We build packing-line machinery and sell it through dealers, who install and service it. Their customers stack cartons by hand today and want a palletizing robot arm complete with its gripper.

1. Carry 200 kg at the wrist, gripper included.
2. The gripper takes cartons 380 mm long, of up to 25 kg, and keeps hold if the air fails.
3. Place carton centres 1.4 to 2.15 m from the turning axis, at any height from 150 to 2,000 mm above the floor. The cell builder supplies a pedestal up to 600 mm high, no wider than the machine's foot.
4. Swing 300° about the base and turn the carton through 300°. The carton stays level throughout.
5. Stack 360 cartons an hour over a third of a turn. With the full 200 kg at full reach, make a quarter turn within 3 s, all shift long.
6. Return to a taught place within 1 mm.
7. Foot at most 800 mm square; complete machine at most 1,500 kg, placed in one crane lift.
8. Supply is three-phase 200 V, 7 kW, and air at 5 bar. The control cabinet stands apart.
9. Neither loss of power nor failure of a motor may let the arm fall. A runaway at full speed must be caught by the machine's own stops.
10. Other grippers must fit: ISO 9409-1-160-6-M10.
11. It works in dusty indoor halls, inside an interlocked fence. A dealer's fitter must be able to renew drive parts and bearings on site without rewiring.
12. We need 300 a year. We are machine builders: this number carries no hard dies, and our machines take one plate or casting at a time, never a built-up frame.

**Design reasoning**

**What the carton asks of the arm**

The payload weighs 200 × 9.81 = 1.96 kN. At 2.15 m it makes 4.2 kN m about the turning axis. The hand must cover 0.75 m outward and 1.85 m in height.

**Design decisions**

1. **Short slides, multiplied.** A jointed arm with a motor at the shoulder would hold most of those 4.2 kN m, plus its own weight, on one reducer. A mast with a sliding beam needs rails as long as the travel, open to carton dust. I choose a pantograph worked by two short slides inside the turning body. The arm is 1,485 mm ahead of the elbow and 275 behind it, so the wrist moves 1,760/275 = 6.4 times the reach stroke and 1,485/275 = 5.4 times the lift stroke. The brief then needs 117 and 343 mm; I provide 235 and 426. Ratios of 4 and 3 would need 617 mm of lift and a taller body.

2. **Level without a motor.** A tilt motor at the wrist would add weight where it is multiplied by 5.4. Two levelling rods and an elbow plate form parallelograms instead. The payload hangs 172 mm ahead of the wrist pivot: 337 N m. The rear rod's shortest lever is 94 mm, so it pulls 3.6 kN at rest for the payload alone, on rod ends rated 42.5 kN. Both rods are then in tension, and 28 × 3 mm tube suffices.

3. **Holding up the lift.** The payload pulls the lift carriage upward with 5.4 × 1.96 = 10.6 kN. With the links I estimate 23.8 kN in the lowest layer. A 5 kW motor gives 31.8 N m × 64/24 × 2π/0.016 m × 0.9 = 30 kN through a 50 × 16 ball screw. The fixed bearing is at the bottom, so the loaded screw is in tension. A motor brake cannot hold past a broken belt, so a second brake sits on the screw: it must hold 23.8 kN × 0.016/2π × 0.9 = 55 N m and gives 100. The screw has its own encoder, and the brake drops when screw and motor disagree.

4. **Reach.** A 3 kW motor, a 2:1 belt and a 40 × 12 screw give 9.2 kN against an estimated 8.2. The payload also presses this carriage down with 6.4 × 1.96 = 12.6 kN, across its guide blocks. Two dowels over each block take that load, rather than screw friction.

5. **Slew, and nine lines through it.** A four-point bearing carries the body. A hollow 139:1 reducer, a 36:24 belt and a 4 kW motor give 12.6 × 1.5 × 139 × 0.8 = 2.1 kN m. At an estimated 1,800 kg m², a quarter turn takes 2 × √(1.57 × 1,800/2,090) = 2.3 s. The reducer's input stands 98 mm from the slewing axis, outside the bore, so cables never pass through the belt. They turn with a 75 mm guide tube and coil in a pan under the base, bending but not twisting.

6. **Turning the carton.** A 750 W motor and a 64:1 gearbox give about 135 N m. For 200 kg at a 0.4 m radius of gyration, 32 kg m², a quarter turn takes 1.2 s, within the slew's time.

7. **Runaways.** A slewing body at 130°/s holds ½ × 1,800 × 2.27² = 4.6 kJ, and a motor that still pushes at peak torque adds 6.28/0.296 × 0.084 = 1.8. Rubber alone would throw the body back, so a sliding post crushes an aluminium honeycomb cartridge, 65 mm wide and 61 high: 90 kN × 84 mm = 7.6 kJ. One 45 mm high would give 65 kN and 5.5 kJ, 0.9 too little. At 90 kN the post is bent at 90,000 × 37/15,300 = 218 N/mm² at most, the peg at 90,000 × 26/8,950 = 261, the draw bolt is stretched at 90,000/157 = 573 and the housing's shoulders are pressed at 90,000/915 = 98; they yield at 335, 650, 900 and 215. One cartridge serves both directions, pushed one way and drawn by a bolt the other. The sinking arm meets two hydraulic absorbers of 680 J; the other slide ends have urethane buffers.

8. **Links and pivots.** Welded boxes would need jigs and would distort at the bores. Patterns suit 300 a year, so the links are ductile-iron castings, the large ones hollow with walls of about 8 mm between their joints. Main pivots are 50 mm ground pins in paired taper bearings, preloaded by shims to remove play that the ratio would multiply. Pins and caps slide on by hand, so shims can be changed on site.

9. **A frame from single plates.** Our machines cannot take a welded frame. Deck, walls, posts and back plate are milled singly, then dowelled and screwed. Where two pins locate a piece, the second is a diamond pin, so hole distances may scatter.

10. **Squeeze, then support.** Two plates clamp the carton and five spring-steel fingers slide 57 mm under one end. The rubber-faced plate presses at 2.5 bar, about 490 N. If the fingers take half the 245 N, the plain plate needs friction of 0.25. Pilot check valves keep the grip without air.

**Making**

- Sand casting: base, column, rear link, arm, connecting link, elbow plate, wrist housing. Pivot bores are finished from one side, then from the other on plugs, except the rear link's forks, bored in one pass.
- Flame- or laser-cut steel plate: frame and carriages; seats, ends, mating faces and holes are milled.
- Turning: pins, caps, bearing housings, flange and adapter.
- Vacuum forming: 4 mm ABS shells and the cable pan, over simple raised tools.
- Bent sheet: hangers, panels and fingers.
- Bought: motors, reducers, bearings, rails, screws, belts, air cylinders, valves, absorbers and cartridge.

**Assembly and service**

1. Bolt the base to the sole, with the reducer standing loose on it; add the slewing bearing and turntable.
2. Build the frame with its slew stop, lower it on and swing it. Only then tighten the reducer's output, so the bearing alone sets the axis.
3. Fit the cable guide, slew drive, reach carriage with its screw, and rear levelling rod. Tighten each ball nut with its carriage at the floating bearing, then the fixed bearing's housing with the carriage at the other end.
4. Lower in the lift carriage with the uprights pinned to it, and fit its screw and drive. Then pin on the arm; shim the pivots.
5. Fit wrist, upper rod, elbow plate, hand, cables and shells.
6. Belts slide onto open pinions and are tensioned by jack screws. The lift belt passes over its encoder once that is unplugged. Without its belt, brake or ball screw a carriage could run off under the arm's weight. So before the reach belt, the lift screw's brake or either ball screw is freed, a loose steel bar from the robot's kit locks its carriage, in the pose in which the mastering pins fit: 30 mm thick through the near wall into the reach carriage, bent at 8,200 × 69/2,650 = 214 N/mm² at most, or 20 mm through the back plate into the lift carriage, sheared at 23,800/314 = 76. S235 yields at 225, too close to 214 on an estimated load, so the bars must be of quenched and tempered 42CrMo4, at 750. A reach motor or lift screw's brake that fails in another pose leaves its carriage where no bar fits; it must not be freed there until point 11's lock exists.

**Check against the brief**

1. 200 kg: lift and reach drives are sufficient by the estimated loads; to be tested.
2. Carton of 380 mm and 25 kg: the plates close to 380 mm. Grip in motion, and without air, to be tested.
3. Radius: met, 1.26 to 2.38 m with the hand at any angle. Height: met; on a 600 mm pedestal the fingers' underside travels from floor level to 2.29 m. Closer in at low level, the controller admits the hand only crosswise.
4. Turning: met, 330° each. Level: met by the parallelograms.
5. Quarter turn: 2.3 s by estimated inertia. 360 an hour allows 10 s; two third-turns take 5.4 s at rated torque. Both to be tested, within point 8's 7 kW.
6. 1 mm: to be tested. Missed for the lift nut's tilt: the nut stands 205 mm beside the load and may tilt an estimated 0.8 mrad, where 0.5 is desirable; this may shorten its life. It alone holds up the arm, so its shelf and cheek must be stiffened until the tilt is 0.5; how far the cheek twists between beam and shelf has to be worked out first.
7. Foot: met, 716 mm square, and 741 over the connector. Mass: met, 1,320 kg. One lift: missed. The machine is to hang from four M20 eyebolts in the base, but its shells must come off first, and with the body square to the base one eyebolt lies under the deck and the slew stop's housing, with 43 mm of height where it needs about 70. A quarter turn brings two others under the deck. The lifting points must be moved; where to, and how the slings then pass the body, has to be worked out. The buyer is asked: may the shells be fitted after the lift?
8. Supply: to be tested, with the drives held back. Lifting at 23.8 kN and 0.3 m/s would take 7.1 kW by itself, before losses, and the slew can draw 2.1 × 2.27/0.8 = 6.0 kW at the same time. So with that load the controller holds the lift to 0.2 m/s, 23.8 × 0.2/0.9 = 5.3 kW, and slows the other drives so that all together, with their losses, stay within 7. The lift's top speed is for lighter loads, in short bursts.
9. Power or motor loss: brakes provided; to be tested. **Missed for a broken reach belt or motor shaft:** the reach has only its motor's brake, so its screw needs one of its own, like the lift's. Runaway on slew: to be tested; even at peak motor torque 4.6 + 1.8 = 6.4 kJ meet a cartridge for 7.6. So hard a stop throws the payload sideways with 200 × 2.15 × 90,000 × 0.296/1,800 = 6,400 N, which may dent the elbow's bearings: after a runaway the pivots are checked before the robot works again. **Missed on reach:** its buffers take 0.8 kJ and an overrun may bring 1.5, so the drive must brake too. The inner buffers can also bend their cross beam. Hydraulic absorbers for over 1.5 kJ must replace both pairs, with a thicker beam; this costs some stroke. **Missed on lift too:** the absorbers take 1.36 kJ against 1.18 from arm and payload; motor and screw bring up to 0.5 more, left to their brakes. They cannot catch a free fall. Larger ones must take all 1.7 kJ, plus the weight's work over any longer stroke. The upper runner blocks already come within 10 mm of the absorbers' bodies, so how much taller the frame must be has to be worked out too. At the lift's other end arm, payload, motor and screw bring 0.54 + 0.5 kJ, of which the payload's weight takes back 10.6 × 0.02 = 0.2. That uses up the 0.8 of the two buffers, so larger ones are needed there. On both slides the safety unit watches the speed near each end and cuts the motor's torque before the stop is met, only 3 or 4 mm past the stroke: over 23 mm, peak push would add 68.5 × 0.023 = 1.6 kJ on the lift and 27.7 × 0.023 = 0.6 on the reach.
10. Flange: met, six M10 on a 160 mm circle round a 100 mm pilot.
11. Dust: rails have wipers and pivots have seals, but the slot stays open; to be tested. Site repair: belts, motors and the lift screw's brake, which has a socket for its cable, are renewed without rewiring; pivot bearings, ball screws and their bearings, slide guides and the wrist gearbox are to be tested; missed for the slew reducer and slewing bearing, because the nine lines pass through them. The buyer is asked whether these two may be rewired. Missed too for a reach motor or lift screw's brake that fails where no bar fits: how its carriage is then locked has to be worked out. An arm put down that slot reaches the belts, so the fence is essential.
12. 300 a year: met in method, with no hard dies and no milling of a built-up frame; the welded sole is only drilled, reamed and tapped.

At the extreme inner buffer position two links pass within 1 mm; sand castings of this size vary by more, so the links must be relieved there, and that clearance must be checked on every machine.

**Next steps**

The model that follows does not yet have the locking bars, the relief between those two links, the stiffer shelf and cheek of point 6, the moved lifting points of point 7, the reach screw's brake, larger absorbers and buffers, thicker beam and taller frame of point 9, or a lock for point 11 that holds a carriage in any pose.

1. Work these out, and carry out the tests still open in points 1, 2, 5, 6, 8, 9 and 11; release waits for them.
2. Put points 7 and 11 to the buyer.

design.py (build123d, millimetres) builds the pieces and their assembly, and ends with product, the parts list, where each made piece names the folder of its shop programs. Its other words: bodies: what moves as one, the first standing still; joins: how the copies of a body hold; joints: a tree, each at 0 in the pose drawn; flexible: thin and springy; stops: copies that meet at the end of a range; loops: pins that close a linkage; couples: gears, screws, belts and cables; cables: drawn only; order: each copy with the way it comes from, and how far; show: about six seconds of the product at work; stands: false if it is held, hung or bolted down; mounted: what a wall, door or bench holds; yearly: how many are made in a year; spec: the ratings, loads, sizes and flows of such a product; drives: what moves each axis; tools: tool points with their payload; unit: two parts of one bought reducer or screw. Part 1 of 6:

FILE: design.py
import functools
import math

from build123d import *


# World: the slew axis is z, the arm points to -x. Links are drawn in the arm's plane, with their own +z toward the near side.


def toward(length, angle):
    return Vector(length * math.cos(math.radians(angle)), length * math.sin(math.radians(angle)))


# Pantograph, ratio 6.4: the wrist moves 6.4 x the reach stroke and 5.4 x the lift stroke
FOREARM, TAIL = 1485, 275  # wrist pivot to elbow, elbow to tail pivot
COLUMN, KNEE = 1350, 250  # foot to elbow; heel to the connecting link's pin
REAR_LINK = COLUMN + KNEE
LEAN, TILT = 86, 24.5  # uprights and arm above the horizontal
HEEL = Vector(327, 632)  # the rear link's pivot on the lift carriage
KNEE_PIN = HEEL + toward(KNEE, LEAN)
FOOT = KNEE_PIN - toward(TAIL, TILT)  # the column's pivot on the reach carriage
ELBOW = FOOT + toward(COLUMN, LEAN)
TAIL_PIN = ELBOW + toward(TAIL, TILT)
WRIST = ELBOW - toward(FOREARM, TILT)
UPPER_CRANK, REAR_CRANK = Vector(-250, 216), Vector(135, 55)  # the levelling rods' pins, from the main pivots
REACH_IN, REACH_OUT, LIFT_DOWN, LIFT_UP, SWING = -68, 167, -280, 146, 330  # the working strokes: 235 of reach and 426 of lift
TRIP, OVERRUN, FALL_OVERRUN = 2, 3, 4  # past a stroke's end: to its limit switch, to its buffers, and to the shock absorbers that catch the sinking arm
BASE_TURN, HAND_TURN = -22, 22
KEEP_OUT = dict(lift=20, reach=-15, crosswise=10)  # for this hand, which sweeps a radius of 665

# Threads: pitch, clearance hole, counterbore
PITCH = {3: 0.5, 4: 0.7, 5: 0.8, 6: 1, 8: 1.25, 10: 1.5, 12: 1.75, 16: 2, 20: 2.5}
CLEAR = {3: 3.4, 4: 4.5, 5: 5.5, 6: 6.6, 8: 9, 10: 11, 12: 13.5, 16: 17.5, 20: 22}
SINK = {6: 11, 8: 15, 10: 18, 12: 20, 16: 26}
KEY = {19: 6, 28: 8, 35: 10}  # width of the parallel key, by shaft
LEAD_IN, SLIP, TIGHT = 0.8, 0.04, 0.03  # chamfer of seats and spigots; play of a pilot and interference of a journal, both on the shaft
NIP, SEAT = 0.04, 2  # by which a housing clamps its bearing; depth of the seats that are milled into rolled plate
FLOAT = 1  # play in the seat of a ball nut, fixed bearing or reducer, which finds its own centre before its screws are tightened
DOWEL, DOWEL_LONG, DOWEL_IN = 10, 40, 15  # the frame's dowels, and how far they enter the second piece
SHORT_DOWEL, DIAMOND_LAND, DIAMOND_WAIST = 24, 2, 8  # length of the short dowels and the diamond pins; a diamond's lands, and across its reliefs
EDGE_BREAK, BRUSHED = 0.5, 0.3  # on the edges of pieces that are too large to tumble: chamfered plates, brushed sheet
DRAFT, SKIN = 1.5, 8  # castings: draft in degrees, wall

# Sole and base
SOLE, SOLE_BAR, SOLE_PLATE, SOLE_HOLE = 716, 50, 25, 580
BASE_Z = SOLE_BAR + SOLE_PLATE
BASE, BASE_CORNER, BASE_HIGH, NECK_HIGH = 694, 68, 50, 70
BOLT_ROW = 312
BASE_BOLTS = [(a, b) for p in (-145, 145) for q in (-BOLT_ROW, BOLT_ROW) for a, b in ((p, q), (q, p))]
LIFTING_HOLES = [(x, y) for x in (-250, 250) for y in (-BOLT_ROW, BOLT_ROW)]  # M20, for four DIN 580 eyebolts of 1.2 t each, which come out once the robot is anchored
BASE_DOWELS = [(-325, 0), (325, 0)]
ANCHOR = (SOLE - SOLE_BAR) / 2
WELL_R, WELL_DEEP, DUCT = 112, 26, 98  # room and cable duct under the base
PLUG_Z, PLUG_WIDE, PLUG_HIGH, PLUG_DEEP = 20, 128, 38, 45  # the connector's middle and width, and the opening behind it
PLUG_SCREWS = [(x, z) for x in (-56, 56) for z in (-12, 12)]
PAN_FLANGE, PAN_DEEP, PAN_WALL, PAN_SCREWS = 610, 43, 4, 500  # the pan in which the cables coil
MAST_WIDE, MAST_THICK, MAST_LOW, MAST_TOP, MAST_SCREWS, MAST_ARM = 26, 6, 12, 380, (22, 42), 4
GUIDE_D, GUIDE_WALL, GUIDE_LOW, GUIDE_TOP = 75, 3, 100, 350  # the tube round the mast
GUIDE_FLANGE, GUIDE_FLANGE_BORE, GUIDE_FLANGE_THICK, GUIDE_R = 120, 75.3, 6, 50
STOP_R, STOP_ANGLE, PEG_D, PEG_HIGH, STOP_D, STOP_HIGH = 296, -31, 45, 26, 60, 24
STOP_BOSS_R, PEG_DEEP = 52, 64  # the boss that holds the peg, and its height above the sole
PEG_TIGHT, STOP_BORE = 0.05, 44  # s6 in the base; the bush is stretched over it
POST_ANGLE, POST_THICK, POST_WIDE, POST_ROOT, SLEW_SENSOR, SENSOR_SLOT = 90, 52, 34, 3, 51, 22  # the post, its two switches, and their slot in the deck
SHOE_FROM, SHOE_TO, SHOE_PLAY = -66, 98, 0.5  # the post's head, which slides
CRUSH_LONG, CRUSH_WIDE, CRUSH_HIGH, CRUSH_BORE, CRUSH_STROKE, CRUSH_KN = 120, 65, 61, 18, 84, 90  # the cartridge behind it
CRUSH_PLATE, CRUSH_PLAY = 20, 1  # its two pressure plates, and the play of all three in their pocket
TROUGH_TO, TROUGH_WIDE, TROUGH_HIGH, TROUGH_ROW = 282, 100, 75, 37  # their housing under the deck
TROUGH_SCREWS, TROUGH_PINS = (-50, 10, 70, 270), (-20, 40)  # along its walls
TRACK_WIDE, TRACK_SLOT, TRACK_NOTCH, POCKET_RELIEF = 50, 36, 28, 14  # its ways for shoe, post and draw bolt, and the reliefs that leave the pocket's ends flat
BASE_EARTH, DECK_EARTH = (85, 330), (-60, -195)  # earth screws
SLEW_BACK = POST_ANGLE - STOP_ANGLE - (360 - SWING) / 2

# Slewing bearing and reducer
RING_Z, RING_HIGH, RING_OD, RING_RACE, RING_ID = BASE_Z + NECK_HIGH, 50, 476, 393, 304
RING_OUTER_R, RING_INNER_R, RING_BOLTS, RING_START = 219, 170, 16, 11.25
TABLE_Z, TABLE_D, TABLE_HIGH, TABLE_WEB, TABLE_DOWEL = 205, 404, 40, 16, (190, 0)
TABLE_TOP = TABLE_Z + TABLE_HIGH
REDUCER_SHIM, REDUCER_SHIM_BORE = 1, 102  # picked from 0.3 to 2 thick once ring and reducer are measured, so that the turntable seats on both
REDUCER_Z, REDUCER_D, REDUCER_FOOT, REDUCER_RATIO = BASE_Z + BASE_HIGH + REDUCER_SHIM, 292, 221, 139
REDUCER_HIGH = TABLE_TOP - TABLE_WEB - REDUCER_Z
REDUCER_CASE_R, REDUCER_OUT_R, REDUCER_SCREWS, REDUCER_PILOT, REDUCER_BORE = 128, 88, 12, 100, 84
INPUT_R, INPUT_NECK, INPUT_NECK_TOP = 98, 48, 295  # the input shaft stands beside the bore, so that no cable passes through the belt

# Frame: plates that are milled one by one, then dowelled and screwed together
DECK_Z, DECK_THICK, DECK_HALF, DECK_HOLE = TABLE_TOP - SEAT, 40, 270, 290
DECK_TOP = DECK_Z + DECK_THICK
FRAME_LOW, FRAME_TOP = DECK_TOP - SEAT, 1120
PLATE, POST, WALL_Y = 25, 40, 229
WALL_MID, WALL_OUT, POST_MID, POST_OUT = WALL_Y + PLATE / 2, WALL_Y + PLATE, WALL_Y + POST / 2, WALL_Y + POST
FRONT_X, BEAM_X, WALL_END, WALL_TOP, POST_X, BACK_X, BACK_THICK = -338, 126, 278, 705, 426, 543, 20
POST_END, POST_HOLDS = BACK_X - BACK_THICK + SEAT, range(340, 1000, 130)
WALL_SCREWS, WALL_DOWELS, POST_SCREWS, POST_DOWEL = (-160, -110, 30, 140, 255), (-135, 200), (444, 507), 475  # along x, in the plates' edges
FRONT_SCREWS, FRONT_DOWEL, FRONT_LOW, FRONT_TOP, NOSE_SCREWS = (505, 550, 595), 632, 305, 650, (-85, 85)  # heights, as are the next
BEAM_LOW, BEAM_TOP, BEAM_BOLTS, BEAM_PINS = 450, 586, (465, 518, 571), (491, 545)
BACK_LOW, BACK_HALF, BACK_SCREWS, BACK_DOWELS = 305, 266, (335, 520, 600, 780, 930, 1062), (430, 1010)
HORN_X, HORN_SCREWS, HORN_DOWEL = BACK_X - BACK_THICK / 2, (145, 180), 210  # in the back plate's top edges
TIE_Z, TIE_WIDE, TIE_THICK, TIE_SCREWS = 680, 50, 30, ((205, 260), (442, 505))  # from wall to post
WALL_CLIPS = {19: (-60, 585), 6: (10, 585), 5: (42, 585)}  # on the far wall, by the size of the cables to the lift's motor, its encoder and the screw's brake
PANEL_SCREWS = [(x, y) for x in (-278, 505) for y in (-85, 85)]

# Slides
RAIL_WIDE, RAIL_HIGH, RAIL_PITCH, BLOCK_HIGH, BLOCK_HOLES, BLOCK_PORT = 45, 38, 105, 70, 60, 57
BLOCK_WIDE, BLOCK_PINS, BLOCK_PIN_OUT = 86, 30, 8  # two dowels over each reach block are its shoulder, by which the carriage rests on it: their distance, and how far they stand out
PORT_RING, PORT_CORD, PORT_SEAT, PORT_DEEP = 5, 3.5, 13, 1.8  # the O-ring of a block's top port, and its seat below the block's back: the cheek squeezes it by a fifth
RAIL_Y = WALL_Y + SEAT
CHEEK, BLOCK_SHIM = 36, 1  # each shim is picked at assembly, so that the carriage just fills the room between its rails
CHEEK_Y = RAIL_Y - BLOCK_HIGH - BLOCK_SHIM - CHEEK  # inner face of the carriages' cheeks
BUFFER, BUFFER_LONG, BUFFER_SCREWS, BUFFER_Y = 45, 90, 50, CHEEK_Y + CHEEK / 2  # each gives 20 and takes 0.4 kJ; rails, nuts and links have room for that
# Two shock absorbers take 1.36 kJ at the foot of the lift. An overrun at top speed with 200 kg brings 0.54 kJ, and the weight 0.64 kJ more by the end of their stroke.
ABSORBER, ABSORBER_LONG, ABSORBER_STROKE, ABSORBER_NUT, BUTTON = 45, 95, 23, 10, 6
ABSORBER_HOLE, ABSORBER_Y, ABSORBER_Z = ABSORBER + 0.5, 153, FRAME_TOP - ABSORBER_NUT - 2
REACH_RAIL, REACH_RAIL_X, REACH_RAIL_Z, REACH_BLOCKS = 610, -26, 640, (-150, 10)
REACH_SCREW_Z, YOKE_THICK, YOKE_LOW, YOKE_TOP = 540, 40, -60, 54  # the yoke's edges, from the screw
REACH_NOSE = FRONT_X + BUFFER + REACH_OUT + OVERRUN - FOOT.X  # the cheeks' faces that meet the buffers, from the foot
REACH_STEP = BEAM_X - BUFFER + REACH_IN - OVERRUN - FOOT.X
YOKE_X, YOKE_SCREWS, YOKE_DOWELS = REACH_STEP - YOKE_THICK, (-46, -4, 38), (-25, 17)
LIFT_RAIL, LIFT_RAIL_X, LIFT_RAIL_Z, LIFT_BLOCKS = 825, 475, 704, (-85, 90)
LIFT_FRONT, LIFT_BACK = 95, 192  # the lift cheeks, from the heel
LIFT_LOW, LIFT_HIGH = DECK_TOP + BUFFER + LIFT_UP + OVERRUN - HEEL.Y, 143
STRIKER_WIDE, STRIKER_TOP = 44, ABSORBER_Z - BUTTON - ABSORBER_STROKE + LIFT_DOWN - FALL_OVERRUN - HEEL.Y  # the horn on each cheek that meets its shock absorber
LIFT_BEAM_X, LIFT_BEAM_THICK, LIFT_BEAM_TOP, LIFT_LEG_Y = 128, 40, -25, 80
CHEEK_SCREWS, CHEEK_DOWELS = {1: (-115, -50), -1: (-115, -50, 35, 125)}, {1: (-82,), -1: (-82, 80)}  # into the beam's ends, near and far
LUG_SCREWS, LUG_DOWELS = [(y, z) for y in (-18, 18) for z in (20, 82)], [(y, 51) for y in (-20, 20)]  # from the beam's lower edge
LIFT_SCREW = Vector(345, 205)
NUT_SHELF, SHELF_TOP, SHELF_HALF = 80, 45, 58
SHELF_SCREWS, SHELF_DOWELS = [(x, z) for x in (-48, 48) for z in (-22, 4)], [(x, -9) for x in (-33, 33)]  # from the screw's axis and the heel
WING_NIPPLES = [(70, 64), (-33, 53), (70, -60)]  # in the far lift cheek: for the upper block, the nut and the lower block
REACH_LEAD, LIFT_LEAD = 12, 16
JOURNAL, JOURNAL_TIGHT, DRIVE_END, BALL_OD, BALL_WIDE = 35, 0.018, 28, 72, 17  # m5
HOUSING_D, HOUSING_HIGH, HOUSING_R, HOUSING_PILOT, HOUSING_BORE = 112, 38, 46, 4, 60
THRUST_OD, THRUST_WIDE, THRUST_RING, THRUST_BORE = 85, 66, 20, 74  # ZARN 3585, whose washers run in the bore as gap seals
THRUST_HOUSING_D, THRUST_HOUSING_HIGH, THRUST_R = 124, 45, 51
SHOULDER, LIFT_SHOULDER = 2 * BALL_WIDE - HOUSING_PILOT, (THRUST_WIDE + THRUST_RING) // 2 - HOUSING_PILOT  # the screws' shoulders, from the housings' seats
REACH_LOCK, LIFT_LOCK, ELBOW_LOCK = 11, 20, 14  # heights of the locknuts
REACH_NUT = dict(screw=40, body=63, long=110, flange=93, thick=14, flats=70, circle=39, m=8)
LIFT_NUT = dict(screw=50, body=75, long=138, flange=110, thick=16, flats=85, circle=46.5, m=10)
NUT_HOLES = (-30, 0, 30, 150, 180, 210)
BRAKE_D, BRAKE_HIGH, BRAKE_R, BRAKE_HUB, BRAKE_PLUG = 165, 65, 72.5, 72, 20
COUNTER_D, COUNTER_HIGH, COUNTER_BORE, COUNTER_STUB, COUNTER_FLAT = 58, 40, 12, 35, 0.5  # the lift screw's own encoder, and the stub that it sits on
COUNTER_ARM, COUNTER_SHEET, COUNTER_POST = 105, 1.5, 65  # its torque arm, and the standoff that holds this inside the belt's loop
SENSOR_D, SENSOR_GAP, REACH_SENSOR_Z, SENSOR_Y = 18, 2, 555, -147  # a switch trips as a cheek's edge passes its middle
REACH_SENSORS = (FRONT_X + BUFFER + OVERRUN - TRIP, BEAM_X - BUFFER - OVERRUN + TRIP)
LIFT_SENSORS = {"lift up": HEEL.Y + LIFT_LOW - LIFT_UP - TRIP, "lift down": HEEL.Y + LIFT_HIGH - LIFT_DOWN + TRIP}  # the carriage goes down to raise the arm
GUARD_FROM, GUARD_TO, GUARD_TOP, GUARD_SCREWS, TOP_EDGE = 115, 430, FRAME_TOP + 74, (160, 400), 118
LOOM_D, LOOM_Y, LOOM_CLIP, LOOM_TOP = 20, 110, (126, 5), 700  # the arm's four leads: their clip on the near lift cheek, and the height of that on the back plate
LOOM_DIP, LOOM_BOW = 30, 30  # the cheek's clip points down, so that the leads' bow stays this far behind the heel, clear of the rear rod's foot

# Mastering: a 10 mm pin passes through both holes of a pair with the axis at a known place, the wrist's a 6 mm one
REACH_MASTER, LIFT_MASTER, SLEW_MASTER, WRIST_MASTER = (-170, -200), (182, 0), (STOP_R, 0), (-104, 0)  # from the foot, the heel, the slew axis and the wrist's

# Locking for service: a loose bar passes through the near wall into the reach carriage, another through the back plate into the lift carriage
REACH_BAR, REACH_BAR_AT, LIFT_BAR, BAR_PLAY = 30, (-141, -206), 20, 0.5  # the place is from the foot; the lift's bar lies level with the heel

# Servo motors and belts
SLEW_MOTOR = dict(square=130, pilot=110, holes=102.5, m=8, shaft=28, out=63, long=260, flange=14)
REACH_MOTOR = {**SLEW_MOTOR, "long": 215}
LIFT_MOTOR = dict(square=180, pilot=114.3, holes=141.4, m=12, shaft=35, out=79, long=240, flange=18)
WRIST_MOTOR = dict(square=80, pilot=70, holes=63.6, m=6, shaft=19, out=40, long=145, flange=8)
BELT_PITCH, BELT_WIDE, BELT_OUT, PINION = 8, 30, 46, 24
BELT_SLACK, BELT_TAKE_UP = 8, 4  # how far a motor slides in and out from where its belt is taut
JACK, JACK_LONG, JACK_SCREWS = 16, 44, 28  # the block of the screw that pushes it out
SLEW_BELT, REACH_BELT, LIFT_BELT = (36, 105), (48, 75), (64, 95)  # teeth of the large pulley and of the belt
SLEW_BELT_Z, SLEW_BELT_ANGLE, LIFT_BELT_ANGLE = 322, -28.5, 178.5
SLEW_PILLARS = [(252, -211), (290, -85), (402, -105)]
HUB_Z, HUB_WALL = 26, 10

# Pivots: a ground pin in two tapered roller bearings, between two caps
PIN_D, TAPER_OD, TAPER_WIDE, TAPER_DEEP, SEAL_WIDE = 50, 80, 20, 30, 8
CUP_SEAT, PIN_PLAY = TAPER_OD - TIGHT, 0.02  # N7; the pins are g6, and slide in cones and caps
FOOT_SEAL, FOOT_SEAL_OD = 60, 72  # the inner seals of the column's foot
CAP_D, CAP_THICK, CAP_R, CAP_SCREWS, SPIGOT_D, CAP_BORE = 116, 10, 48, 6, 65, 45
EAR, EAR_GAP, BOSS_R, HUB_CORE, EAR_CORE = 36, 3, 61, 68, 55
SHIM, GREASE_RING = 1, 0.3  # the shims are picked at assembly, to preload the bearings
SPIGOT = EAR + EAR_GAP + TAPER_DEEP - TAPER_WIDE - SHIM
NARROW, WRIST_HALF, ELBOW_HALF, FOOT_HALF = 36, 62, 78, CHEEK_Y - EAR_GAP  # half widths of the hubs
FORK = ELBOW_HALF + EAR_GAP

# Links: x along the link, lower and upper edge, half width
ARM_ROWS = [(0, -73, 73, 58), (110, -65, 89, 58), (250, -51, 114, 65), (420, -33, 146, 70), (620, -10, 173, 74), (800, 8, 197, 76), (980, 13, 222, 77), (1140, -8, 242, 77),
            (1215, -25, 247, 75.5), (1290, -43, 248, 73), (1400, -57, 216, 64), (1485, -57, 168, 52), (1570, -51, 122, 34), (1660, -54, 82, 30), (1710, -54, 68, 30), (1760, -55, 57, 30)]
ARM_FACET = ((950, 215, 77), (1290, 10, 77), (1300, 248, 54))
ARM_END_R, ARM_VENTS, ARM_HOLES, ARM_PAD = 78, (190, 720, 1140, 1570), ((395, 72), (395, 43)), (44, 66, 73)  # the pad round the two holes: length, width, and its top
COLUMN_ROWS = [(0, -55, 55, 106), (150, -38, 126, 106), (330, -24, 179, 105), (550, -19, 187, 96), (780, -15, 182, 84), (960, -20, 180, 92), (1130, -30, 172, 108), (1240, -43, 151, 113), (1350, -55, 57, 113)]
COLUMN_CORE_ROWS = [(240, -28, 159, 98), (420, -22, 187, 103), (870, -17, 181, 86)]  # further sections, by which the core follows the skin
COLUMN_WINDOW, COLUMN_TIE, COLUMN_THROAT = (365, 200, 104), (1102, 45), ((1145, -120), (1145, 90), (1025, 185))
REAR_ROWS = [(0, -55, 55, 71), (130, -76, 56, 71), (250, -92, 64, 71), (500, -115, 90, 75), (700, -118, 96, 80), (900, -108, 95, 82), (1090, -97, 93, 82), (1280, -93, 80, 82), (1420, -103, 71, 78), (1520, -99, 68, 72), (1600, -57, 55, 71)]
REAR_HOLES, REAR_WINDOW, REAR_POCKETS = (903, 1098, 1322), (705, 220, 96), ((700, 862), (878, 1032), (1048, 1240))
RIB_CORE = 5  # how far the core reaches into the ribs and the front rims of the panels
REAR_TIE = (1368, -34)  # a post between the flanks, under the fork
REAR_CLIP, BRACKET_SCREWS, REAR_PADS = (1329, -66, 86), 24, ((150, -61, 80), (630, -14, 80), (1040, -70, 83))  # seats of the conduit's bracket and of its three lower clips
PAD_TURNS, NARROW_CLIP = (-70, -90, 90), 15  # from each pad to its clip's loop; the third clip is narrow and black, and holds the conduit in where the slot's rim passes

# Levelling gear
ROD_Y, ROD_D, ROD_WALL, BALL_WIDTH, ROD_SPACER, ROD_PIN = 106, 28, 3, 25, 5.5, 20
SOCKET_AT, SOCKET_LONG = 48, 65
PLATE_BACK, PLATE_FACE, PLATE_HUB = 131, 157, 188
CONDUIT_D, CLIP_EAR = 38, 38
STRAP, STRAP_LONG, BRACKET_OUT, BRACKET_LONG = 6, 92, 110, 115  # the rear link's top clip stands clear of the levelling rod and elbow plate, which pass under it
ROD_CLIPS, ROD_CLIP_EAR = (290, 1230), 27  # along the upper rod

# Wrist
WRIST_AXIS, WRIST_FLOOR, WRIST_R, WRIST_WALL, WRIST_SOLE = -172, -73, 100, 10, 30
WRIST_FRONT = WRIST_AXIS - WRIST_R
GEAR_D, GEAR_FLANGE, GEAR_RING, GEAR_HIGH, GEAR_OUT, GEAR_SCREWS, GEAR_RATIO = 150, 210, 30, 65, 37, 126, 64
GEAR_HUB, GEAR_HUB_Z, GEAR_PORT = 34, 48, 10  # the gearbox's input hub, the height of its set screw, and the key's way to that through the case
FLANGE_D, FLANGE_THICK, FLANGE_HUB, FLANGE_R, TOOL_R, TOOL_PILOT = 232, 40, 8, 40, 80, 100  # ISO 9409-1-160-6-M10
ADAPTER = 12
HOSE_D, HOSE_BLOCK_Y, HOSE_BLOCK_SCREWS, HOSE_BLOCK_HIGH, HOSE_PAD, HAND_LEAD = 22, -23, (-21, 21), 36, 4, 6
HAND_Z = WRIST.Y + WRIST_FLOOR - GEAR_OUT - FLANGE_THICK - FLANGE_HUB - ADAPTER

# Hand: x along the beam, z from its top
BEAM_FROM, BEAM_TO, BEAM_WIDE, BEAM_HIGH, BEAM_SCREWS = -392, 420, 60, 70, [(x, y) for x in (-22, 22) for y in (-15, 15)]
BEAM_DOWELS = [(-62, 0), (62, 0)]
CYL_LONG, CYL_WIDE, CYL_HIGH, CYL_PLATE, CYL_GAP, CYL_STROKE = 144, 148, 64, 16, 12, 100
CYL_HOLES, CYL_HOLE_Y, JAW_HOLES = (24, 72, 120), 58, (130, 40)
GREY_AT, GREEN_AT, FINGER_AT = Vector(-313, 0, -165), Vector(293, 0, -190), Vector(431, 0, -269)  # the cylinders' front faces
GREY_OUT, GREEN_OUT, FINGER_OUT, GREEN_SHUT = 95, 20, 95, 45
HANGER, CARRIER = 6, 15
GREY_HANGER_HOLES, GREEN_HANGER_HOLES = [[(x + k * 48, z) for k in range(3) for z in (-19, -52)] for x in (-232, 295)]
JAW_WIDE, JAW_LOW, GREY_THICK, GREEN_THICK, PAD_THICK, PAD_HOLE, FINGER_PLATE = 356, -402, 10, 10, 5, 21, 10
FINGERS, FINGER_PITCH, FINGER_SHEET, FINGER_BEND, FINGER_LOW, FINGER_HOLES = 5, 78, 4, 16, -424, (-388, -366)
VALVES_X, VALVES_SCREWS, REGULATOR_X, SWITCH_X, FITTING_SCREWS = -200, 160, -33, 214, 30  # the regulator stands between two screws of the adapter, which must come out past it
BOX_SCREWS, BOX_OUT, BOX_GLAND, REGULATOR_SCREWS = 46, 38, 56, 44

# Shells: x, height, distance from the middle plane
RIM, FACE, WAIST, SHELL, TRIM, NOSE_TRIM = 132, 360, 312, 4, 4, 22
SHELL_EDGE, SHELL_HOLLOW, DIMPLE_EDGE, SHELL_TRIMMED = 16, 10, 12, 12
NOSE_X, CHIN, SLOT_LOW, TIP = -462, ((-462, 386), (-399, 255), (-330, 255)), FRONT_TOP + 3, (-298, 577)
SHOULDER_ARC, UPPER_ARC, LOWER_ARC = ((-300, 932), (105, 1174), (545, 1338)), ((-275, 577), (102, 926), (561, 1198)), ((-275, 577), (168, 399), (498, 356))
ROOF = ((540, 1346, FACE), (630, 1346, FACE), (540, 1400, RIM))
BACK_FACET, LEDGE = ((524, 412, WAIST), (580, 1100, WAIST), (632, 412, RIM)), ((560, 1200, FACE), (640, 1200, FACE), (640, 1150, RIM))
LAMP_AT, LAMP_D = (626, 172), 22
NOTCH_SCREW = (-188, 294, 319)  # its dimple runs out through the lower edge
SHELL_SCREWS = {hand: [(-228, 578, 319), (266, 334, 344), NOTCH_SCREW, top] for hand, top in ((1, (406, 1075, 309)), (-1, (440, 1045, 299)))}  # near and far
PANEL, PANEL_WIDE, TAIL_GAP, REAR_STANDOFFS = 3, 2 * RIM - 4, 75, [(-70, 565), (70, 565)]
BOARD, BOARD_HOLES, BOARD_THICK, BOARD_Z, BOARD_GAP, BATTERY_Z = (110, 70), (100, 60), 1.6, 480, 8, 385

LOW, HIGH = (Align.CENTER, Align.CENTER, Align.MIN), (Align.CENTER, Align.CENTER, Align.MAX)
UP, DOWN, NEAR, FAR, AHEAD, BEHIND = (0, 0, 1), (0, 0, -1), (0, -1, 0), (0, 1, 0), (-1, 0, 0), (1, 0, 0)
FLIP = Rot(180, 0, 0)


# Places


def on(at, way, x=None):
    """A place with its z along way."""
    return Location(Plane(tuple(at), x_dir=x, z_dir=way))


def side(at=(0, 0), angle=0, out=0):
    """A place in the arm's plane, out toward the near side."""
    return Location(Plane.XZ) * Pos(*tuple(at)[:2], out) * Rot(0, 0, angle)


def across(x):
    """The place of a cross plate drawn in y and z, its face at x."""
    return on((x, 0, 0), BEHIND, FAR)


def circle(radius, count, start=0, z=0):
    return [Rot(0, 0, start + k * 360 / count) * Pos(radius, 0, z) for k in range(count)]


def grid(dx, dy, z=0):
    return [Pos(x, y, z) for x in (-dx / 2, dx / 2) for y in (-dy / 2, dy / 2)]


def both(out):
    """The two faces of a hub or fork, each with its z outward."""
    return [Pos(0, 0, out), FLIP * Pos(0, 0, out)]


def under(place, spots):
    return [place * (at if isinstance(at, Location) else Pos(*at)) for at in spots]


def radial(at, radius, angle, z=0):
    """A place on a hub's rim, looking outward."""
    return Pos(*at, z) * Rot(0, 0, angle) * on((radius, 0, 0), BEHIND, UP)


def rail_holes(length):
    count = length // RAIL_PITCH + 1
    return [(k - (count - 1) / 2) * RAIL_PITCH for k in range(count)]


def nut_holes(nut, z=0):
    return [Rot(0, 0, a) * Pos(nut["circle"], 0, z) for a in NUT_HOLES]


def pitch_radius(teeth):
    return teeth * BELT_PITCH / (2 * math.pi)


def centres(belt):
    """The distance between the pulleys at which the belt is taut."""
    r1, r2, c = pitch_radius(PINION), pitch_radius(belt[0]), belt[1] * BELT_PITCH / 3
    for _ in range(30):
        a = math.asin((r1 - r2) / c)
        c = (belt[1] * BELT_PITCH - r1 * (math.pi + 2 * a) - r2 * (math.pi - 2 * a)) / (2 * math.cos(a))
    return c


SLEW_INPUT_AT = toward(INPUT_R, SLEW_BELT_ANGLE)
SLEW_MOTOR_AT = SLEW_INPUT_AT + toward(centres(SLEW_BELT), SLEW_BELT_ANGLE)
LIFT_MOTOR_AT = LIFT_SCREW + toward(centres(LIFT_BELT), LIFT_BELT_ANGLE)
REACH_MOTOR_Z = REACH_SCREW_Z - centres(REACH_BELT)
SLEW_PLATE_Z = SLEW_BELT_Z + BELT_OUT - PLATE


def jack_place(face, motor, angle, aside):
    """A jack block's place on the plate's face, beside the motor's flange; its screw pushes toward -x."""
    return face * Rot(0, 0, angle) * Pos(motor["square"] / 2 + BELT_SLACK + JACK / 2, aside)


SLEW_JACK = jack_place(Pos(SLEW_MOTOR_AT.X, SLEW_MOTOR_AT.Y, PLATE), SLEW_MOTOR, 180, -30)
REACH_JACK = jack_place(Pos(0, REACH_MOTOR_Z, PLATE), REACH_MOTOR, 90, -52)
LIFT_JACK = jack_place(Pos(LIFT_MOTOR_AT) * FLIP, LIFT_MOTOR, 0, 70)
JACK_HOLES = [Pos(0, y) for y in (-JACK_SCREWS / 2, JACK_SCREWS / 2)]
BUFFER_HOLES = [Pos(x, 0) for x in (-BUFFER_SCREWS / 2, BUFFER_SCREWS / 2)]


# Sketches and features that many pieces share


def outline(*corners):
    """A polygon; a corner's third number is its radius."""
    with BuildSketch() as sketch:
        Polygon(*[c[:2] for c in corners], align=None)
        for x, y, r in [c for c in corners if len(c) == 3]:
            fillet(sketch.vertices().sort_by_distance((x, y, 0))[0], r)
    face = sketch.face()
    return face if face.normal_at().Z > 0 else -face


def lobes(*rounds):
    """The outline of a band laid anticlockwise round circles (x, y, r); a negative r is a hollow."""
    runs = []
    for (x0, y0, r0), (x1, y1, r1) in zip(rounds, rounds[1:] + rounds[:1]):
        a = math.degrees(math.atan2(y1 - y0, x1 - x0) - math.acos((r0 - r1) / math.hypot(x1 - x0, y1 - y0)))
        runs.append((Vector(x0, y0) + toward(r0, a), Vector(x1, y1) + toward(r1, a)))
    with BuildSketch() as sketch:
        with BuildLine():
            for (a, b), (c, _) in zip(runs, runs[1:] + runs[:1]):
                Line(a, b)
                TangentArc(b, c, tangent=b - a)
        make_face()
    face = sketch.face()
    return face if face.normal_at().Z > 0 else -face


def turned(*corners):
    """The half section (r, z) of a round piece, to be revolved about z."""
    return Plane.XZ * outline(*corners)


def drilled(d, deep):
    Cylinder(d / 2, deep, align=HIGH, mode=Mode.SUBTRACT)


def tapped(m, deep):
    """A blind thread, its tap drill three pitches deeper."""
    core, end = (m - PITCH[m]) / 2, deep + 3 * PITCH[m]
    add(Solid.revolve(turned((0, 0), (m / 2, 0), (m / 2, -deep), (core, -deep), (core, -end), (0, -end - 0.6 * core)), 360, Axis.Z), mode=Mode.SUBTRACT)


def dowel_hole(deep=DOWEL_IN + 2):
    """A blind reamed hole, with its drill's point."""
    add(Solid.revolve(turned((0, 0), (DOWEL / 2, 0), (DOWEL / 2, -deep), (0, -deep - 0.3 * DOWEL)), 360, Axis.Z), mode=Mode.SUBTRACT)


def grease_way(deep):
    """The thread of a grease nipple, its tap drill run on to the bearing."""
    drilled(6, 8)
    drilled(5, deep)


def counterbored(m, deep, sink):
    drilled(CLEAR[m], deep)
    drilled(SINK[m], sink)


def sunk_head(m):
    return round(2.24 * m + 0.4, 1)  # for ISO 10642


def countersunk(m, deep):
    drilled(CLEAR[m], deep)
    Cone(m / 2, sunk_head(m) / 2, (sunk_head(m) - m) / 2, align=HIGH, mode=Mode.SUBTRACT)


def seat(d, deep):
    """A bored seat with its lead-in."""
    drilled(d, deep)
    Cone(d / 2, d / 2 + LEAD_IN, LEAD_IN, align=HIGH, mode=Mode.SUBTRACT)


def cap_seat():
    """The bore and screw holes that take a pivot cap."""
    seat(SPIGOT_D, EAR + 1)
    add(cap_threads(), mode=Mode.SUBTRACT)


@functools.cache
def cap_threads():
    with BuildPart() as block:
        Cylinder(CAP_D, 30, align=HIGH)
        with Locations(*circle(CAP_R, CAP_SCREWS, 30)):
            tapped(6, 15)
    return Solid.make_cylinder(CAP_D, 30, Plane.XY.offset(-30)) - block.part


def motor_seat(motor, at, angle):
    """Slotted pilot and screw holes, by which a belt is slackened and tensioned; angle points to the large pulley."""
    with BuildSketch() as slots:
        with Locations(Vector(at) + toward((BELT_SLACK - BELT_TAKE_UP) / 2, angle)):
            SlotCenterToCenter(BELT_SLACK + BELT_TAKE_UP, motor["pilot"] + 1, rotation=angle)
            with Locations(*grid(motor["holes"], motor["holes"])):
                SlotCenterToCenter(BELT_SLACK + BELT_TAKE_UP, CLEAR[motor["m"]], rotation=angle)
    return slots.sketch


def boss(radius, half, stock=0):
    """A cast boss along z, drafted both ways from the parting."""
    top = radius - (half + stock) * math.tan(math.radians(DRAFT))
    add(Solid.revolve(turned((0, -half - stock), (top, -half - stock), (radius, 0), (top, half + stock), (0, half + stock)), 360, Axis.Z))


def flowing(rows, corner, wall=0):
    """A link's body, lofted along x through drafted sections with blended corners; with wall, the room inside it."""
    sections = []
    for x, y0, y1, half in rows:
        y0, y1, half = y0 + wall, y1 - wall, half - wall
        lean = half * math.tan(math.radians(DRAFT + 0.5))
        ring = [Vector(x, y, z) for y, z in ((y1, 0), (y1 - lean, half), (y0 + lean, half), (y0, 0), (y0 + lean, -half), (y1 - lean, -half))]
        blends = [[p + (ring[k - 1] - p).normalized() * corner, p, p + (ring[(k + 1) % 6] - p).normalized() * corner] if p.Z else [p] for k, p in enumerate(ring)]
        edges = []
        for blend, following in zip(blends, blends[1:] + blends[:1]):
            edges += [Edge.make_bezier(*blend)] if len(blend) > 1 else []
            edges.append(Edge.make_line(blend[-1], following[0]))
        sections.append(Wire(edges))
    return Solid.make_loft(sections)


def window(x, long, wide, y0, y1):
    """A core print through a link's edge, from y0 to y1."""
    with BuildSketch(Plane((x, y0, 0), x_dir=BEHIND, z_dir=FAR)) as sketch:
        SlotOverall(long, wide) if long > wide else Circle(wide / 2)
    extrude(sketch.sketch, amount=y1 - y0, dir=FAR)


def facet(a, b, c, inward=0):
    """The plane through three points, looking to +z, moved inward."""
    a, b, c = Vector(a), Vector(b), Vector(c)
    normal = (b - a).cross(c - a).normalized()
    normal = normal if normal.Z > 0 else -normal
    return Plane(a - normal * inward, z_dir=normal)


def strip(points, thick, radius, wide):
    """Bent sheet: its outer line through points (x, y), the metal to the left of it, wide along z."""
    points = [Vector(*p) for p in points]
    lefts = [(b - a).normalized().rotate(Axis.Z, 90) for a, b in zip(points, points[1:])]
    outer, inner = [tuple(points[0])[:2]], [tuple(points[0] + lefts[0] * thick)[:2]]
    for p, a, b in zip(points[1:], lefts, lefts[1:]):
        turns_left = a.cross(b).Z > 0
        outer.append((p.X, p.Y, radius + thick * turns_left))
        inner.append((*tuple(p + (a + b) * (thick / (1 + a.dot(b))))[:2], radius + thick * (not turns_left)))
    face = outline(*outer, tuple(points[-1])[:2], tuple(points[-1] + lefts[-1] * thick)[:2], *inner[::-1])
    extrude(Pos(0, 0, -wide / 2) * face, amount=wide, dir=UP)


# Cast links. Each has an outer body (with stock on its bosses, for the pattern) and a core.


def arm_form(rows, wall):
    with BuildPart() as form:
        add(flowing(rows, 20 - wall, wall))
        split(bisect_by=facet(*ARM_FACET, wall), keep=Keep.BOTTOM)
        split(bisect_by=mirrored(facet(*ARM_FACET, wall)), keep=Keep.BOTTOM)
    return form.part


def mirrored(plane):
    return Plane((plane.origin.X, plane.origin.Y, -plane.origin.Z), z_dir=(plane.z_dir.X, plane.z_dir.Y, -plane.z_dir.Z))


ARM_HUBS = ((0, ARM_END_R, WRIST_HALF), (FOREARM, BOSS_R, ELBOW_HALF), (FOREARM + TAIL, BOSS_R, NARROW))
ARM_NIPPLES = [(radial((x, 0), radius, angle), radius - HUB_CORE / 2 + 1) for (x, radius, _), angle in zip(ARM_HUBS, (-105, -90, 0))]  # with the length of each grease way
COLUMN_NIPPLES = [(radial((0, 0), BOSS_R - 2.7, 115, z), 20) for z in (12 - FOOT_HALF, FOOT_HALF - 12)]
LINK_NIPPLES = [(radial((x, 0), BOSS_R - 4, angle), 24) for x, angle in ((0, 180), (TAIL, 110))]


def grease_ways(nipples):
    for at, deep in nipples:
        with Locations(at):
            grease_way(deep)


def arm_body(stock=0):
    with BuildPart() as body:
        add(arm_form(ARM_ROWS, 0))
        for x, radius, half in ARM_HUBS:
            with Locations((x, 0)):
                boss(radius, half, stock)
        with BuildSketch(Plane.XY.offset(ARM_PAD[2])):
            with Locations((Vector(ARM_HOLES[0]) + Vector(ARM_HOLES[1])) / 2):
                RectangleRounded(*ARM_PAD[:2], 12)
        extrude(amount=-SKIN, taper=-20)
    return body.part


def arm_core():
    with BuildPart() as core:
        add(arm_form(ARM_ROWS, SKIN))
        with Locations(*[(x, 0) for x, _, _ in ARM_HUBS]):
            Cylinder(BOSS_R - 4, 200, mode=Mode.SUBTRACT)
        with Locations((-20, 0), (FOREARM + TAIL + 20, 0), (FOREARM, -90)):
            Box(130, 180, 200, mode=Mode.SUBTRACT)
        for x in ARM_VENTS:  # core windows in the top edge; the first makes room for the wrist motor when the arm hangs
            top = next(a[2] + (b[2] - a[2]) * (x - a[0]) / (b[0] - a[0]) for a, b in zip(ARM_ROWS, ARM_ROWS[1:]) if b[0] > x)
            window(x, *((110, 70) if x < FOREARM else (60, 34)), top - 45, top + 70)
        for x, _, half in ARM_HUBS:
            with Locations((x, 0)):
                Cylinder(HUB_CORE / 2, 2 * half + 80)
    return core.part


def make_upper_arm():
    with BuildPart() as arm:
        add(arm_body())
        add(arm_core(), mode=Mode.SUBTRACT)
        with Locations(*[Pos(x, 0) * face for x, _, half in ARM_HUBS for face in both(half)]):
            seat(CUP_SEAT, TAPER_DEEP)
        with Locations(*[(x, y, ELBOW_HALF) for x, y in ARM_HOLES]):  # for a hose bracket
            drilled(8, 30)
        grease_ways(ARM_NIPPLES)
    return arm.part


def column_body(stock=0):
    with BuildPart() as body:
        add(flowing(COLUMN_ROWS, 18))
        boss(BOSS_R, FOOT_HALF, stock)
        with Locations((COLUMN, 0)):
            boss(BOSS_R + 2, FORK + EAR, stock)
    return body.part


def column_core():
    with BuildPart() as core:
        rows = [(*row[:3], row[3] if 300 < row[0] < 1000 else FORK + 3) for row in COLUMN_ROWS[1:-1]]  # the walls thicken into both forks
        add(flowing(sorted(rows + COLUMN_CORE_ROWS), 10, SKIN))
        with Locations(COLUMN_TIE):  # a post ties the fork's cheeks together and feeds the lower one
            Cylinder(40, 2 * FOOT_HALF, mode=Mode.SUBTRACT)
        foot = outline((-110, -110), (175, -110), (175, 40, 30), (60, 190), (-110, 190))
        throat = outline(COLUMN_THROAT[0], (COLUMN + 110, -120), (COLUMN + 110, 230), (COLUMN_THROAT[2][0], 230), COLUMN_THROAT[2], (*COLUMN_THROAT[1], 40))
        for gap in (foot, throat):
            extrude(gap, amount=FORK, both=True)
        window(*COLUMN_WINDOW, 120, 250)
        window(800, 130, 80, -60, 60)  # core window in the rear edge
        Cylinder(HUB_CORE / 2, 2 * FOOT_HALF + 80)
        with Locations((COLUMN, 0)):
            Cylinder(EAR_CORE / 2, 2 * (FORK + EAR) + 80)
    return core.part


def make_column():
    with BuildPart() as column:
        add(column_body())
        add(column_core(), mode=Mode.SUBTRACT)
        with Locations(*both(FOOT_HALF)):
            seat(CUP_SEAT, TAPER_DEEP)
        with Locations(*both(FOOT_HALF - TAPER_DEEP)):
            seat(FOOT_SEAL_OD, SEAL_WIDE)
        with Locations(*[Pos(COLUMN, 0) * face for face in both(FORK + EAR)]):
            cap_seat()
        grease_ways(COLUMN_NIPPLES)
    return column.part


REAR_EARS, REAR_HALF = (0, KNEE, REAR_LINK), NARROW + EAR_GAP + EAR


def rear_pockets(wall=0, cored=0):
    """The sunk panels between the ribs on both flanks; with wall, their backs, which leave the ribs hollow."""
    with BuildPart() as pockets:
        for x0, x1 in REAR_POCKETS:
            with BuildSketch(Plane.XY.offset(72 - wall)):
                with Locations(((x0 + x1) / 2, 18 - cored / 2)):
                    RectangleRounded(x1 - x0 + 2 * (wall - cored), 100 + 2 * wall - cored, 12 + wall - cored)
            extrude(amount=24, taper=-15)
        mirror(about=Plane.XY)
    return pockets.part


def rear_link_body(stock=0):
    with BuildPart() as body:
        add(flowing(REAR_ROWS, 12))
        for x in REAR_EARS:
            with Locations((x, 0)):
                boss(BOSS_R, REAR_HALF, stock)
        add(rear_pockets(), mode=Mode.SUBTRACT)
        for (x, y, top), radius in ((REAR_CLIP, 26), *[(pad, 15) for pad in REAR_PADS]):
            with Locations((x, y, 60)):
                Cone(radius, radius - (top - 60 + stock) * 0.1, top - 60 + stock, align=LOW)
    return body.part


def rear_link_core():
    with BuildPart() as core:
        add(flowing(REAR_ROWS[1:-1], 6, SKIN))
        with Locations((KNEE, 0), REAR_TIE):
            Cylinder(BOSS_R - 4, 200, mode=Mode.SUBTRACT)
        with Locations((*REAR_CLIP[:2], 58)):  # metal for the bracket's threads
            Cylinder(24, 40, align=LOW, mode=Mode.SUBTRACT)
        add(rear_pockets(SKIN, RIB_CORE), mode=Mode.SUBTRACT)
        foot = outline((-110, -120), (85, -120), (85, -52, 15), (220, -68), (440, -72, 30), (585, 150), (-110, 150))  # the connecting link folds into this gap
        throat = outline((1505, -140), (REAR_LINK + 110, -140), (REAR_LINK + 110, 150), (1362, 150), (1385, -20, 30))
        for gap in (foot, throat):
            extrude(gap, amount=NARROW + EAR_GAP, both=True)
        window(*REAR_WINDOW, 50, 160)
        for x in REAR_HOLES:
            window(x, 62, 62, 50, 160)
        with Locations(*[(x, 0) for x in REAR_EARS]):
            Cylinder(EAR_CORE / 2, 2 * REAR_HALF + 80)
    return core.part


def make_rear_link():
    with BuildPart() as link:
        add(rear_link_body())
        add(rear_link_core(), mode=Mode.SUBTRACT)
        with Locations(*[Pos(x, 0) * face for x in REAR_EARS for face in both(REAR_HALF)]):
            cap_seat()
        with Locations(*under(Pos(REAR_CLIP), [(k * BRACKET_SCREWS / 2, 0) for k in (-1, 1)])):
            tapped(8, 17)
        with Locations(*REAR_PADS):
            tapped(6, 16)
    return link.part


def connecting_link_body(stock=0):
    with BuildPart() as body:
        with Locations((0, 0), (TAIL, 0)):
            boss(BOSS_R - 4, NARROW, stock)
        extrude(outline((0, -36), (TAIL, -36), (TAIL, 36), (0, 36)), amount=14, both=True, taper=3)
    return body.part


def connecting_link_core():
    with BuildPart() as core:
        with Locations((0, 0), (TAIL, 0)):
            Cylinder(HUB_CORE / 2, 2 * NARROW + 60)
    return core.part


def make_connecting_link():
    with BuildPart() as link:
        add(connecting_link_body())
        add(connecting_link_core(), mode=Mode.SUBTRACT)
        with Locations(*[Pos(x, 0) * face for x in (0, TAIL) for face in both(NARROW)]):
            seat(CUP_SEAT, TAPER_DEEP)
        grease_ways(LINK_NIPPLES)
    return link.part


PLATE_MID = (PLATE_BACK + PLATE_FACE) / 2  # the elbow plate's parting, and its z = 0
CRANKS = [tuple(c)[:2] for c in (UPPER_CRANK, REAR_CRANK)]
PLATE_NIPPLES = [(radial((0, 0), BOSS_R - 0.3, 0, PLATE_HUB - PLATE_MID - 10), 22)]


def elbow_plate_body(stock=0):
    half = PLATE_FACE - PLATE_MID
    with BuildPart() as body:
        rim = lobes((0, -2, 76), (*CRANKS[1], 30), (100, 132, 26), (-112, 292, -120), (*CRANKS[0], 32))
        extrude(rim, amount=half, both=True, taper=4)
        recess = lobes((-22, 14, 40), (52, 112, 24), (-168, 146, 12))
        extrude(Pos(0, 0, 1) * recess, amount=half + 4, taper=-12, mode=Mode.SUBTRACT)
        for low, high, radius, at in [(PLATE_BACK - 1, PLATE_HUB, BOSS_R + 1, (0, 0)), *[(CHEEK_Y, CHEEK_Y + EAR, 22, c) for c in CRANKS]]:
            low, high = low - stock - PLATE_MID, high + stock - PLATE_MID
            with Locations(at):
                add(Solid.revolve(turned((0, low), (radius + 0.04 * low, low), (radius, 0), (radius - 0.04 * high, high), (0, high)), 360, Axis.Z))
    return body.part


def elbow_plate_core():
    with BuildPart() as core:
        with Locations((0, 0, 15)):
            Cylinder(HUB_CORE / 2, 130)
    return core.part

def make_elbow_plate():
    with BuildPart() as plate:
        add(elbow_plate_body())
        add(elbow_plate_core(), mode=Mode.SUBTRACT)
        with Locations((0, 0, PLATE_HUB - PLATE_MID)):
            seat(CUP_SEAT, PLATE_HUB - PLATE_BACK - TAPER_WIDE - 4)
            add(cap_threads(), mode=Mode.SUBTRACT)
        with Locations(Pos(0, 0, PLATE_BACK - 1 - PLATE_MID) * FLIP):
            seat(CUP_SEAT, TAPER_WIDE + 1)
        with Locations(*[(*c, CHEEK_Y + EAR - PLATE_MID) for c in CRANKS]):
            drilled(ROD_PIN, EAR)
        grease_ways(PLATE_NIPPLES)
    return plate.part


WRIST_OUTER, WRIST_LUG = WRIST_HALF + EAR_GAP + EAR, ROD_Y - BALL_WIDTH / 2 - ROD_SPACER
WRIST_FLANK = ((0, WRIST_FLOOR, WRIST_OUTER - 2), (-100, WRIST_FLOOR, WRIST_OUTER - 2), (0, 250, WRIST_LUG - 6))


def wrist_plan(wall):
    """The housing seen from above: round in front, about the hand's axis."""
    with BuildPart() as plan:
        with Locations(on((WRIST_AXIS, 100, 0), FAR, BEHIND)):
            Cylinder(WRIST_R - wall, 500)
            Box(400, 2 * (WRIST_R - wall), 500, align=(Align.MIN, Align.CENTER, Align.CENTER))
    return plan.part


def wrist_housing_body(stock=0):
    with BuildPart() as body:
        profile = lobes((WRIST_FRONT - 10, WRIST_FLOOR + 26, 22), (0, 0, 69), (UPPER_CRANK.X + 22, UPPER_CRANK.Y + 10, 26), (WRIST_FRONT - 10, UPPER_CRANK.Y + 14, 22))
        extrude(profile, amount=WRIST_OUTER + 5, both=True, taper=DRAFT)
        for flank in (facet(*WRIST_FLANK), mirrored(facet(*WRIST_FLANK))):
            split(bisect_by=flank, keep=Keep.BOTTOM)
        fillet([e for f in body.faces() if abs(f.normal_at().Z) > 0.9 for e in f.edges()], 7)
        add(wrist_plan(0), mode=Mode.INTERSECT)
        boss(BOSS_R, WRIST_OUTER, stock)
        extrude(lobes((*CRANKS[0], 30), (-196, 120, 22), (-208, 200, 22)), amount=WRIST_LUG - 4, taper=DRAFT)  # the ear for the levelling rod
        with Locations((*CRANKS[0], WRIST_LUG - 5)):
            Cone(23, 22, 5 + stock, align=LOW)
        with BuildPart():  # the round foot that seats the reducer
            with Locations(on((WRIST_AXIS, WRIST_FLOOR - 2 * stock, 0), FAR)):
                Cylinder(GEAR_FLANGE / 2 - 3, 14 + 2 * stock, align=LOW)
            if stock:
                extrude(outline((-300, WRIST_FLOOR - 2 * stock + 1), (0, WRIST_FLOOR - 2 * stock + 1), (0, 0), (-300, 0)), amount=110, both=True, taper=DRAFT, mode=Mode.INTERSECT)
        pad = outline((-HOSE_PAD - stock, -20), (8, -20), (8, 20), (-HOSE_PAD - stock, 20))  # for the hose block
        extrude(Pos(WRIST_FRONT, HOSE_BLOCK_Y) * pad, amount=32, both=True, taper=1.2 * bool(stock))
    return body.part


def wrist_housing_core():
    with BuildPart() as core:
        room = outline((-300, WRIST_FLOOR + WRIST_SOLE), (-84, WRIST_FLOOR + WRIST_SOLE, 8), (-84, 200), (-170, 290), (-300, 290))
        extrude(room, amount=WRIST_OUTER, both=True)
        for flank in (facet(*WRIST_FLANK, WRIST_WALL), mirrored(facet(*WRIST_FLANK, WRIST_WALL))):
            split(bisect_by=flank, keep=Keep.BOTTOM)
        add(wrist_plan(WRIST_WALL), mode=Mode.INTERSECT)
        with Locations((*CRANKS[0], WRIST_LUG - EAR)):
            Cylinder(44, 60, align=LOW, mode=Mode.SUBTRACT)
        extrude(outline((-84, -130), (120, -130), (120, 210), (-100, 210), (-100, -30), (-84, -46)), amount=WRIST_HALF + EAR_GAP, both=True)
        extrude(outline((-320, 178), (-190, 178), (-190, 290), (-320, 290)), amount=WRIST_LUG - EAR, both=True)
        with Locations(on((WRIST_AXIS, WRIST_FLOOR - 50, 0), FAR)):
            Cylinder(GEAR_D / 2 - 4, 90, align=LOW)
        Cylinder(EAR_CORE / 2, 2 * WRIST_OUTER + 80)
    return core.part


def make_wrist_housing():
    with BuildPart() as housing:
        add(wrist_housing_body())
        add(wrist_housing_core(), mode=Mode.SUBTRACT)
        with Locations(*both(WRIST_OUTER)):
            cap_seat()
        with Locations((*CRANKS[0], WRIST_LUG)):
            drilled(ROD_PIN, EAR + 2)
        with Locations(on((WRIST_AXIS, WRIST_FLOOR, 0), NEAR, BEHIND)):
            seat(GEAR_D, WRIST_SOLE + 1)
            with Locations(*grid(GEAR_SCREWS, GEAR_SCREWS)):
                tapped(10, 20)
        with Locations(*[on((WRIST_FRONT - HOSE_PAD, HOSE_BLOCK_Y, z), AHEAD) for z in HOSE_BLOCK_SCREWS]):
            drilled(6, 22)
    return housing.part




def bevel(arc, run, inward):
    """The cone that leaves the shell's face along an arc; its radius grows by run for each millimetre toward the middle."""
    edge = Edge.make_three_point_arc(*[(*p, FACE) for p in arc])
    at, radius = edge.arc_center, edge.radius - inward * math.hypot(1, run)
    return Solid.make_cone(radius + run * (FACE - 60), radius - run * 40, FACE - 20, Plane((at.X, at.Y, 60), x_dir=NEAR if at.Y < arc[1][1] else FAR, z_dir=UP))


def shell_form(near, inward):
    """The faceted body of a shell, before its edges are rounded."""
    facets = [((*CHIN[0], RIM), (NOSE_X, 840, RIM), (*TIP, FACE)), ((*CHIN[0], RIM), (*CHIN[1], RIM), (*TIP, FACE)), ((*CHIN[0], RIM), (*CHIN[2], RIM), (-215, CHIN[2][1], 280)), ROOF,
              ((636, 1300, FACE), (512, 350, FACE), (756, 1300, RIM)), ((512, 350, FACE), (478, 245, FACE), (668, 350, RIM))]
    if not near:
        facets.append(((NOSE_X, 850, RIM), (-405, 938, RIM), (-285, 930, FACE)))
    with BuildPart() as form:
        with Locations((150, 850, 80)):
            Box(1500, 1300, FACE - inward - 80, align=LOW)
        add(bevel(SHOULDER_ARC, 0.2, inward), mode=Mode.INTERSECT)
        for corners in facets:
            split(bisect_by=facet(*corners, inward), keep=Keep.BOTTOM)
        if near:  # the rim dips where the levelling rod comes down
            with BuildPart(mode=Mode.SUBTRACT):
                with Locations((-350, 1000, 250)):
                    Box(500, 500, 400)
                for corners in (((NOSE_X, 862, RIM), (-345, 896, RIM), (-345, 868, FACE)), ((-345, 896, RIM), (-250, 1012, RIM), (-250, 940, FACE))):
                    split(bisect_by=facet(*corners, inward), keep=Keep.TOP)
        with BuildPart(mode=Mode.SUBTRACT):  # the wedge-shaped recess, which runs round the back
            with Locations((150, 800, 230)):
                Box(1500, 1400, 320)
            add(bevel(UPPER_ARC, -1.5, -inward), mode=Mode.INTERSECT)
            add(bevel(LOWER_ARC, -1.2, -inward), mode=Mode.INTERSECT)
            with BuildPart(mode=Mode.SUBTRACT):
                with Locations((150, 800, 0)):
                    Box(1600, 1500, WAIST - inward, align=LOW)
                split(bisect_by=facet(*BACK_FACET, inward), keep=Keep.BOTTOM)
        with BuildPart(mode=Mode.SUBTRACT):  # and ends under a ledge
            with Locations((700, 1100, 230)):
                Box(400, 700, 320)
            for corners in (BACK_FACET, LEDGE):
                split(bisect_by=facet(*corners, inward), keep=Keep.TOP)
    return form.part


def creases(solid):
    """The edges above the rim at which two faces meet at an angle."""
    normals = {}
    for face in solid.faces():
        for edge in face.edges():
            if edge.length > 0.001 and edge.bounding_box().max.Z > RIM:
                normals.setdefault(edge, []).append(face.normal_at(edge @ 0.5))
    return [edge for edge, pair in normals.items() if len(pair) == 2 and pair[0].get_angle(pair[1]) > 1]


def notch(dimple, long=75):
    """A dimple drawn out downward."""
    end = Solid.revolve(dimple, 180, Axis.Z)
    return end + [Solid.extrude(Rot(0, 0, a) * dimple, (0, -long, 0)) for a in (0, 180)] + Pos(0, -long) * Rot(0, 0, 180) * end


def shell_solid(near, inward, tries=5):
    """The shell's outside, or with inward its inside: the form with its ridges and hollows rounded and its screw dimples sunk."""
    try:
        with BuildPart() as solid:
            add(shell_form(near, SHELL_EDGE))
            offset(amount=SHELL_EDGE - inward)
            split(bisect_by=Plane.XY.offset(RIM - SHELL_TRIMMED))
            fillet(creases(solid.part), SHELL_HOLLOW + inward)
            dimple = turned((0, 0), (13 + 0.6 * inward, 0, SHELL + inward), (49 + 0.6 * inward, 66), (0, 66))
            for x, z, out in SHELL_SCREWS[1 if near else -1]:
                with Locations((x, z, out + SHELL - inward)):
                    add(notch(dimple) if (x, z, out) == NOTCH_SCREW else Solid.revolve(dimple, 360, Axis.Z), mode=Mode.SUBTRACT)
                fillet(creases(solid.part), DIMPLE_EDGE - inward)
        return solid.part
    except ValueError:  # blends that run out to a point depend on the order in which the kernel meets their faces
        if not tries:
            raise
        return shell_solid(near, inward, tries - 1)


def lamp_seat():
    roof = facet(*ROOF)
    x, depth = LAMP_AT
    return on((x, ROOF[0][1] + (FACE - depth) * roof.z_dir.Z / roof.z_dir.Y, depth), roof.z_dir, BEHIND)


def shell(near):
    with BuildPart() as part:
        add(shell_solid(near, 0))
        add(shell_solid(near, SHELL), mode=Mode.SUBTRACT)
        with Locations((-600, TABLE_TOP, RIM)):
            Box(1500, 1300, FACE, align=Align.MIN, mode=Mode.INTERSECT)
        with Locations(*[(x, z, out + SHELL + 1) for x, z, out in SHELL_SCREWS[1 if near else -1]]):
            drilled(CLEAR[8], SHELL + 2)
        if near:
            with Locations(lamp_seat() * Pos(0, 0, 1)):
                drilled(LAMP_D + 0.5, SHELL + 2)
        else:
            mirror(about=Plane.XY, mode=Mode.REPLACE)
    return part.part


def make_near_shell():
    return shell(True)


def make_far_shell():
    return shell(False)


def rim_trim(near):
    """The black rubber edging of the slot in which the links swing."""
    with BuildPart() as trim:
        with BuildSketch():
            for inward, mode in ((-2, Mode.ADD), (9, Mode.SUBTRACT)):
                add(section_at_rim(near, inward), mode=mode)
            Polygon((-500, SLOT_LOW), (300, SLOT_LOW), (630, 1300), (630, 1450), (-500, 1450), align=None, mode=Mode.INTERSECT)
        extrude(amount=TRIM)
    return trim.part


def section_at_rim(near, inward):
    with BuildPart() as form:
        add(shell_form(near, inward))
        split(bisect_by=Plane.XY.offset(RIM), keep=Keep.BOTTOM)
    return Pos(0, 0, -RIM) * form.faces().sort_by(Axis.Z)[-1]


def make_near_trim():
    return rim_trim(True)


def make_far_trim():
    return rim_trim(False)


def make_nose_trim():
    """The edging across the foot of the slot; its top edge lies on y = 0."""
    with BuildPart() as trim:
        Box(PANEL_WIDE, NOSE_TRIM, TRIM, align=(Align.CENTER, Align.MAX, Align.MIN))
    return trim.part


PANEL_LOW = DECK_Z - PANEL
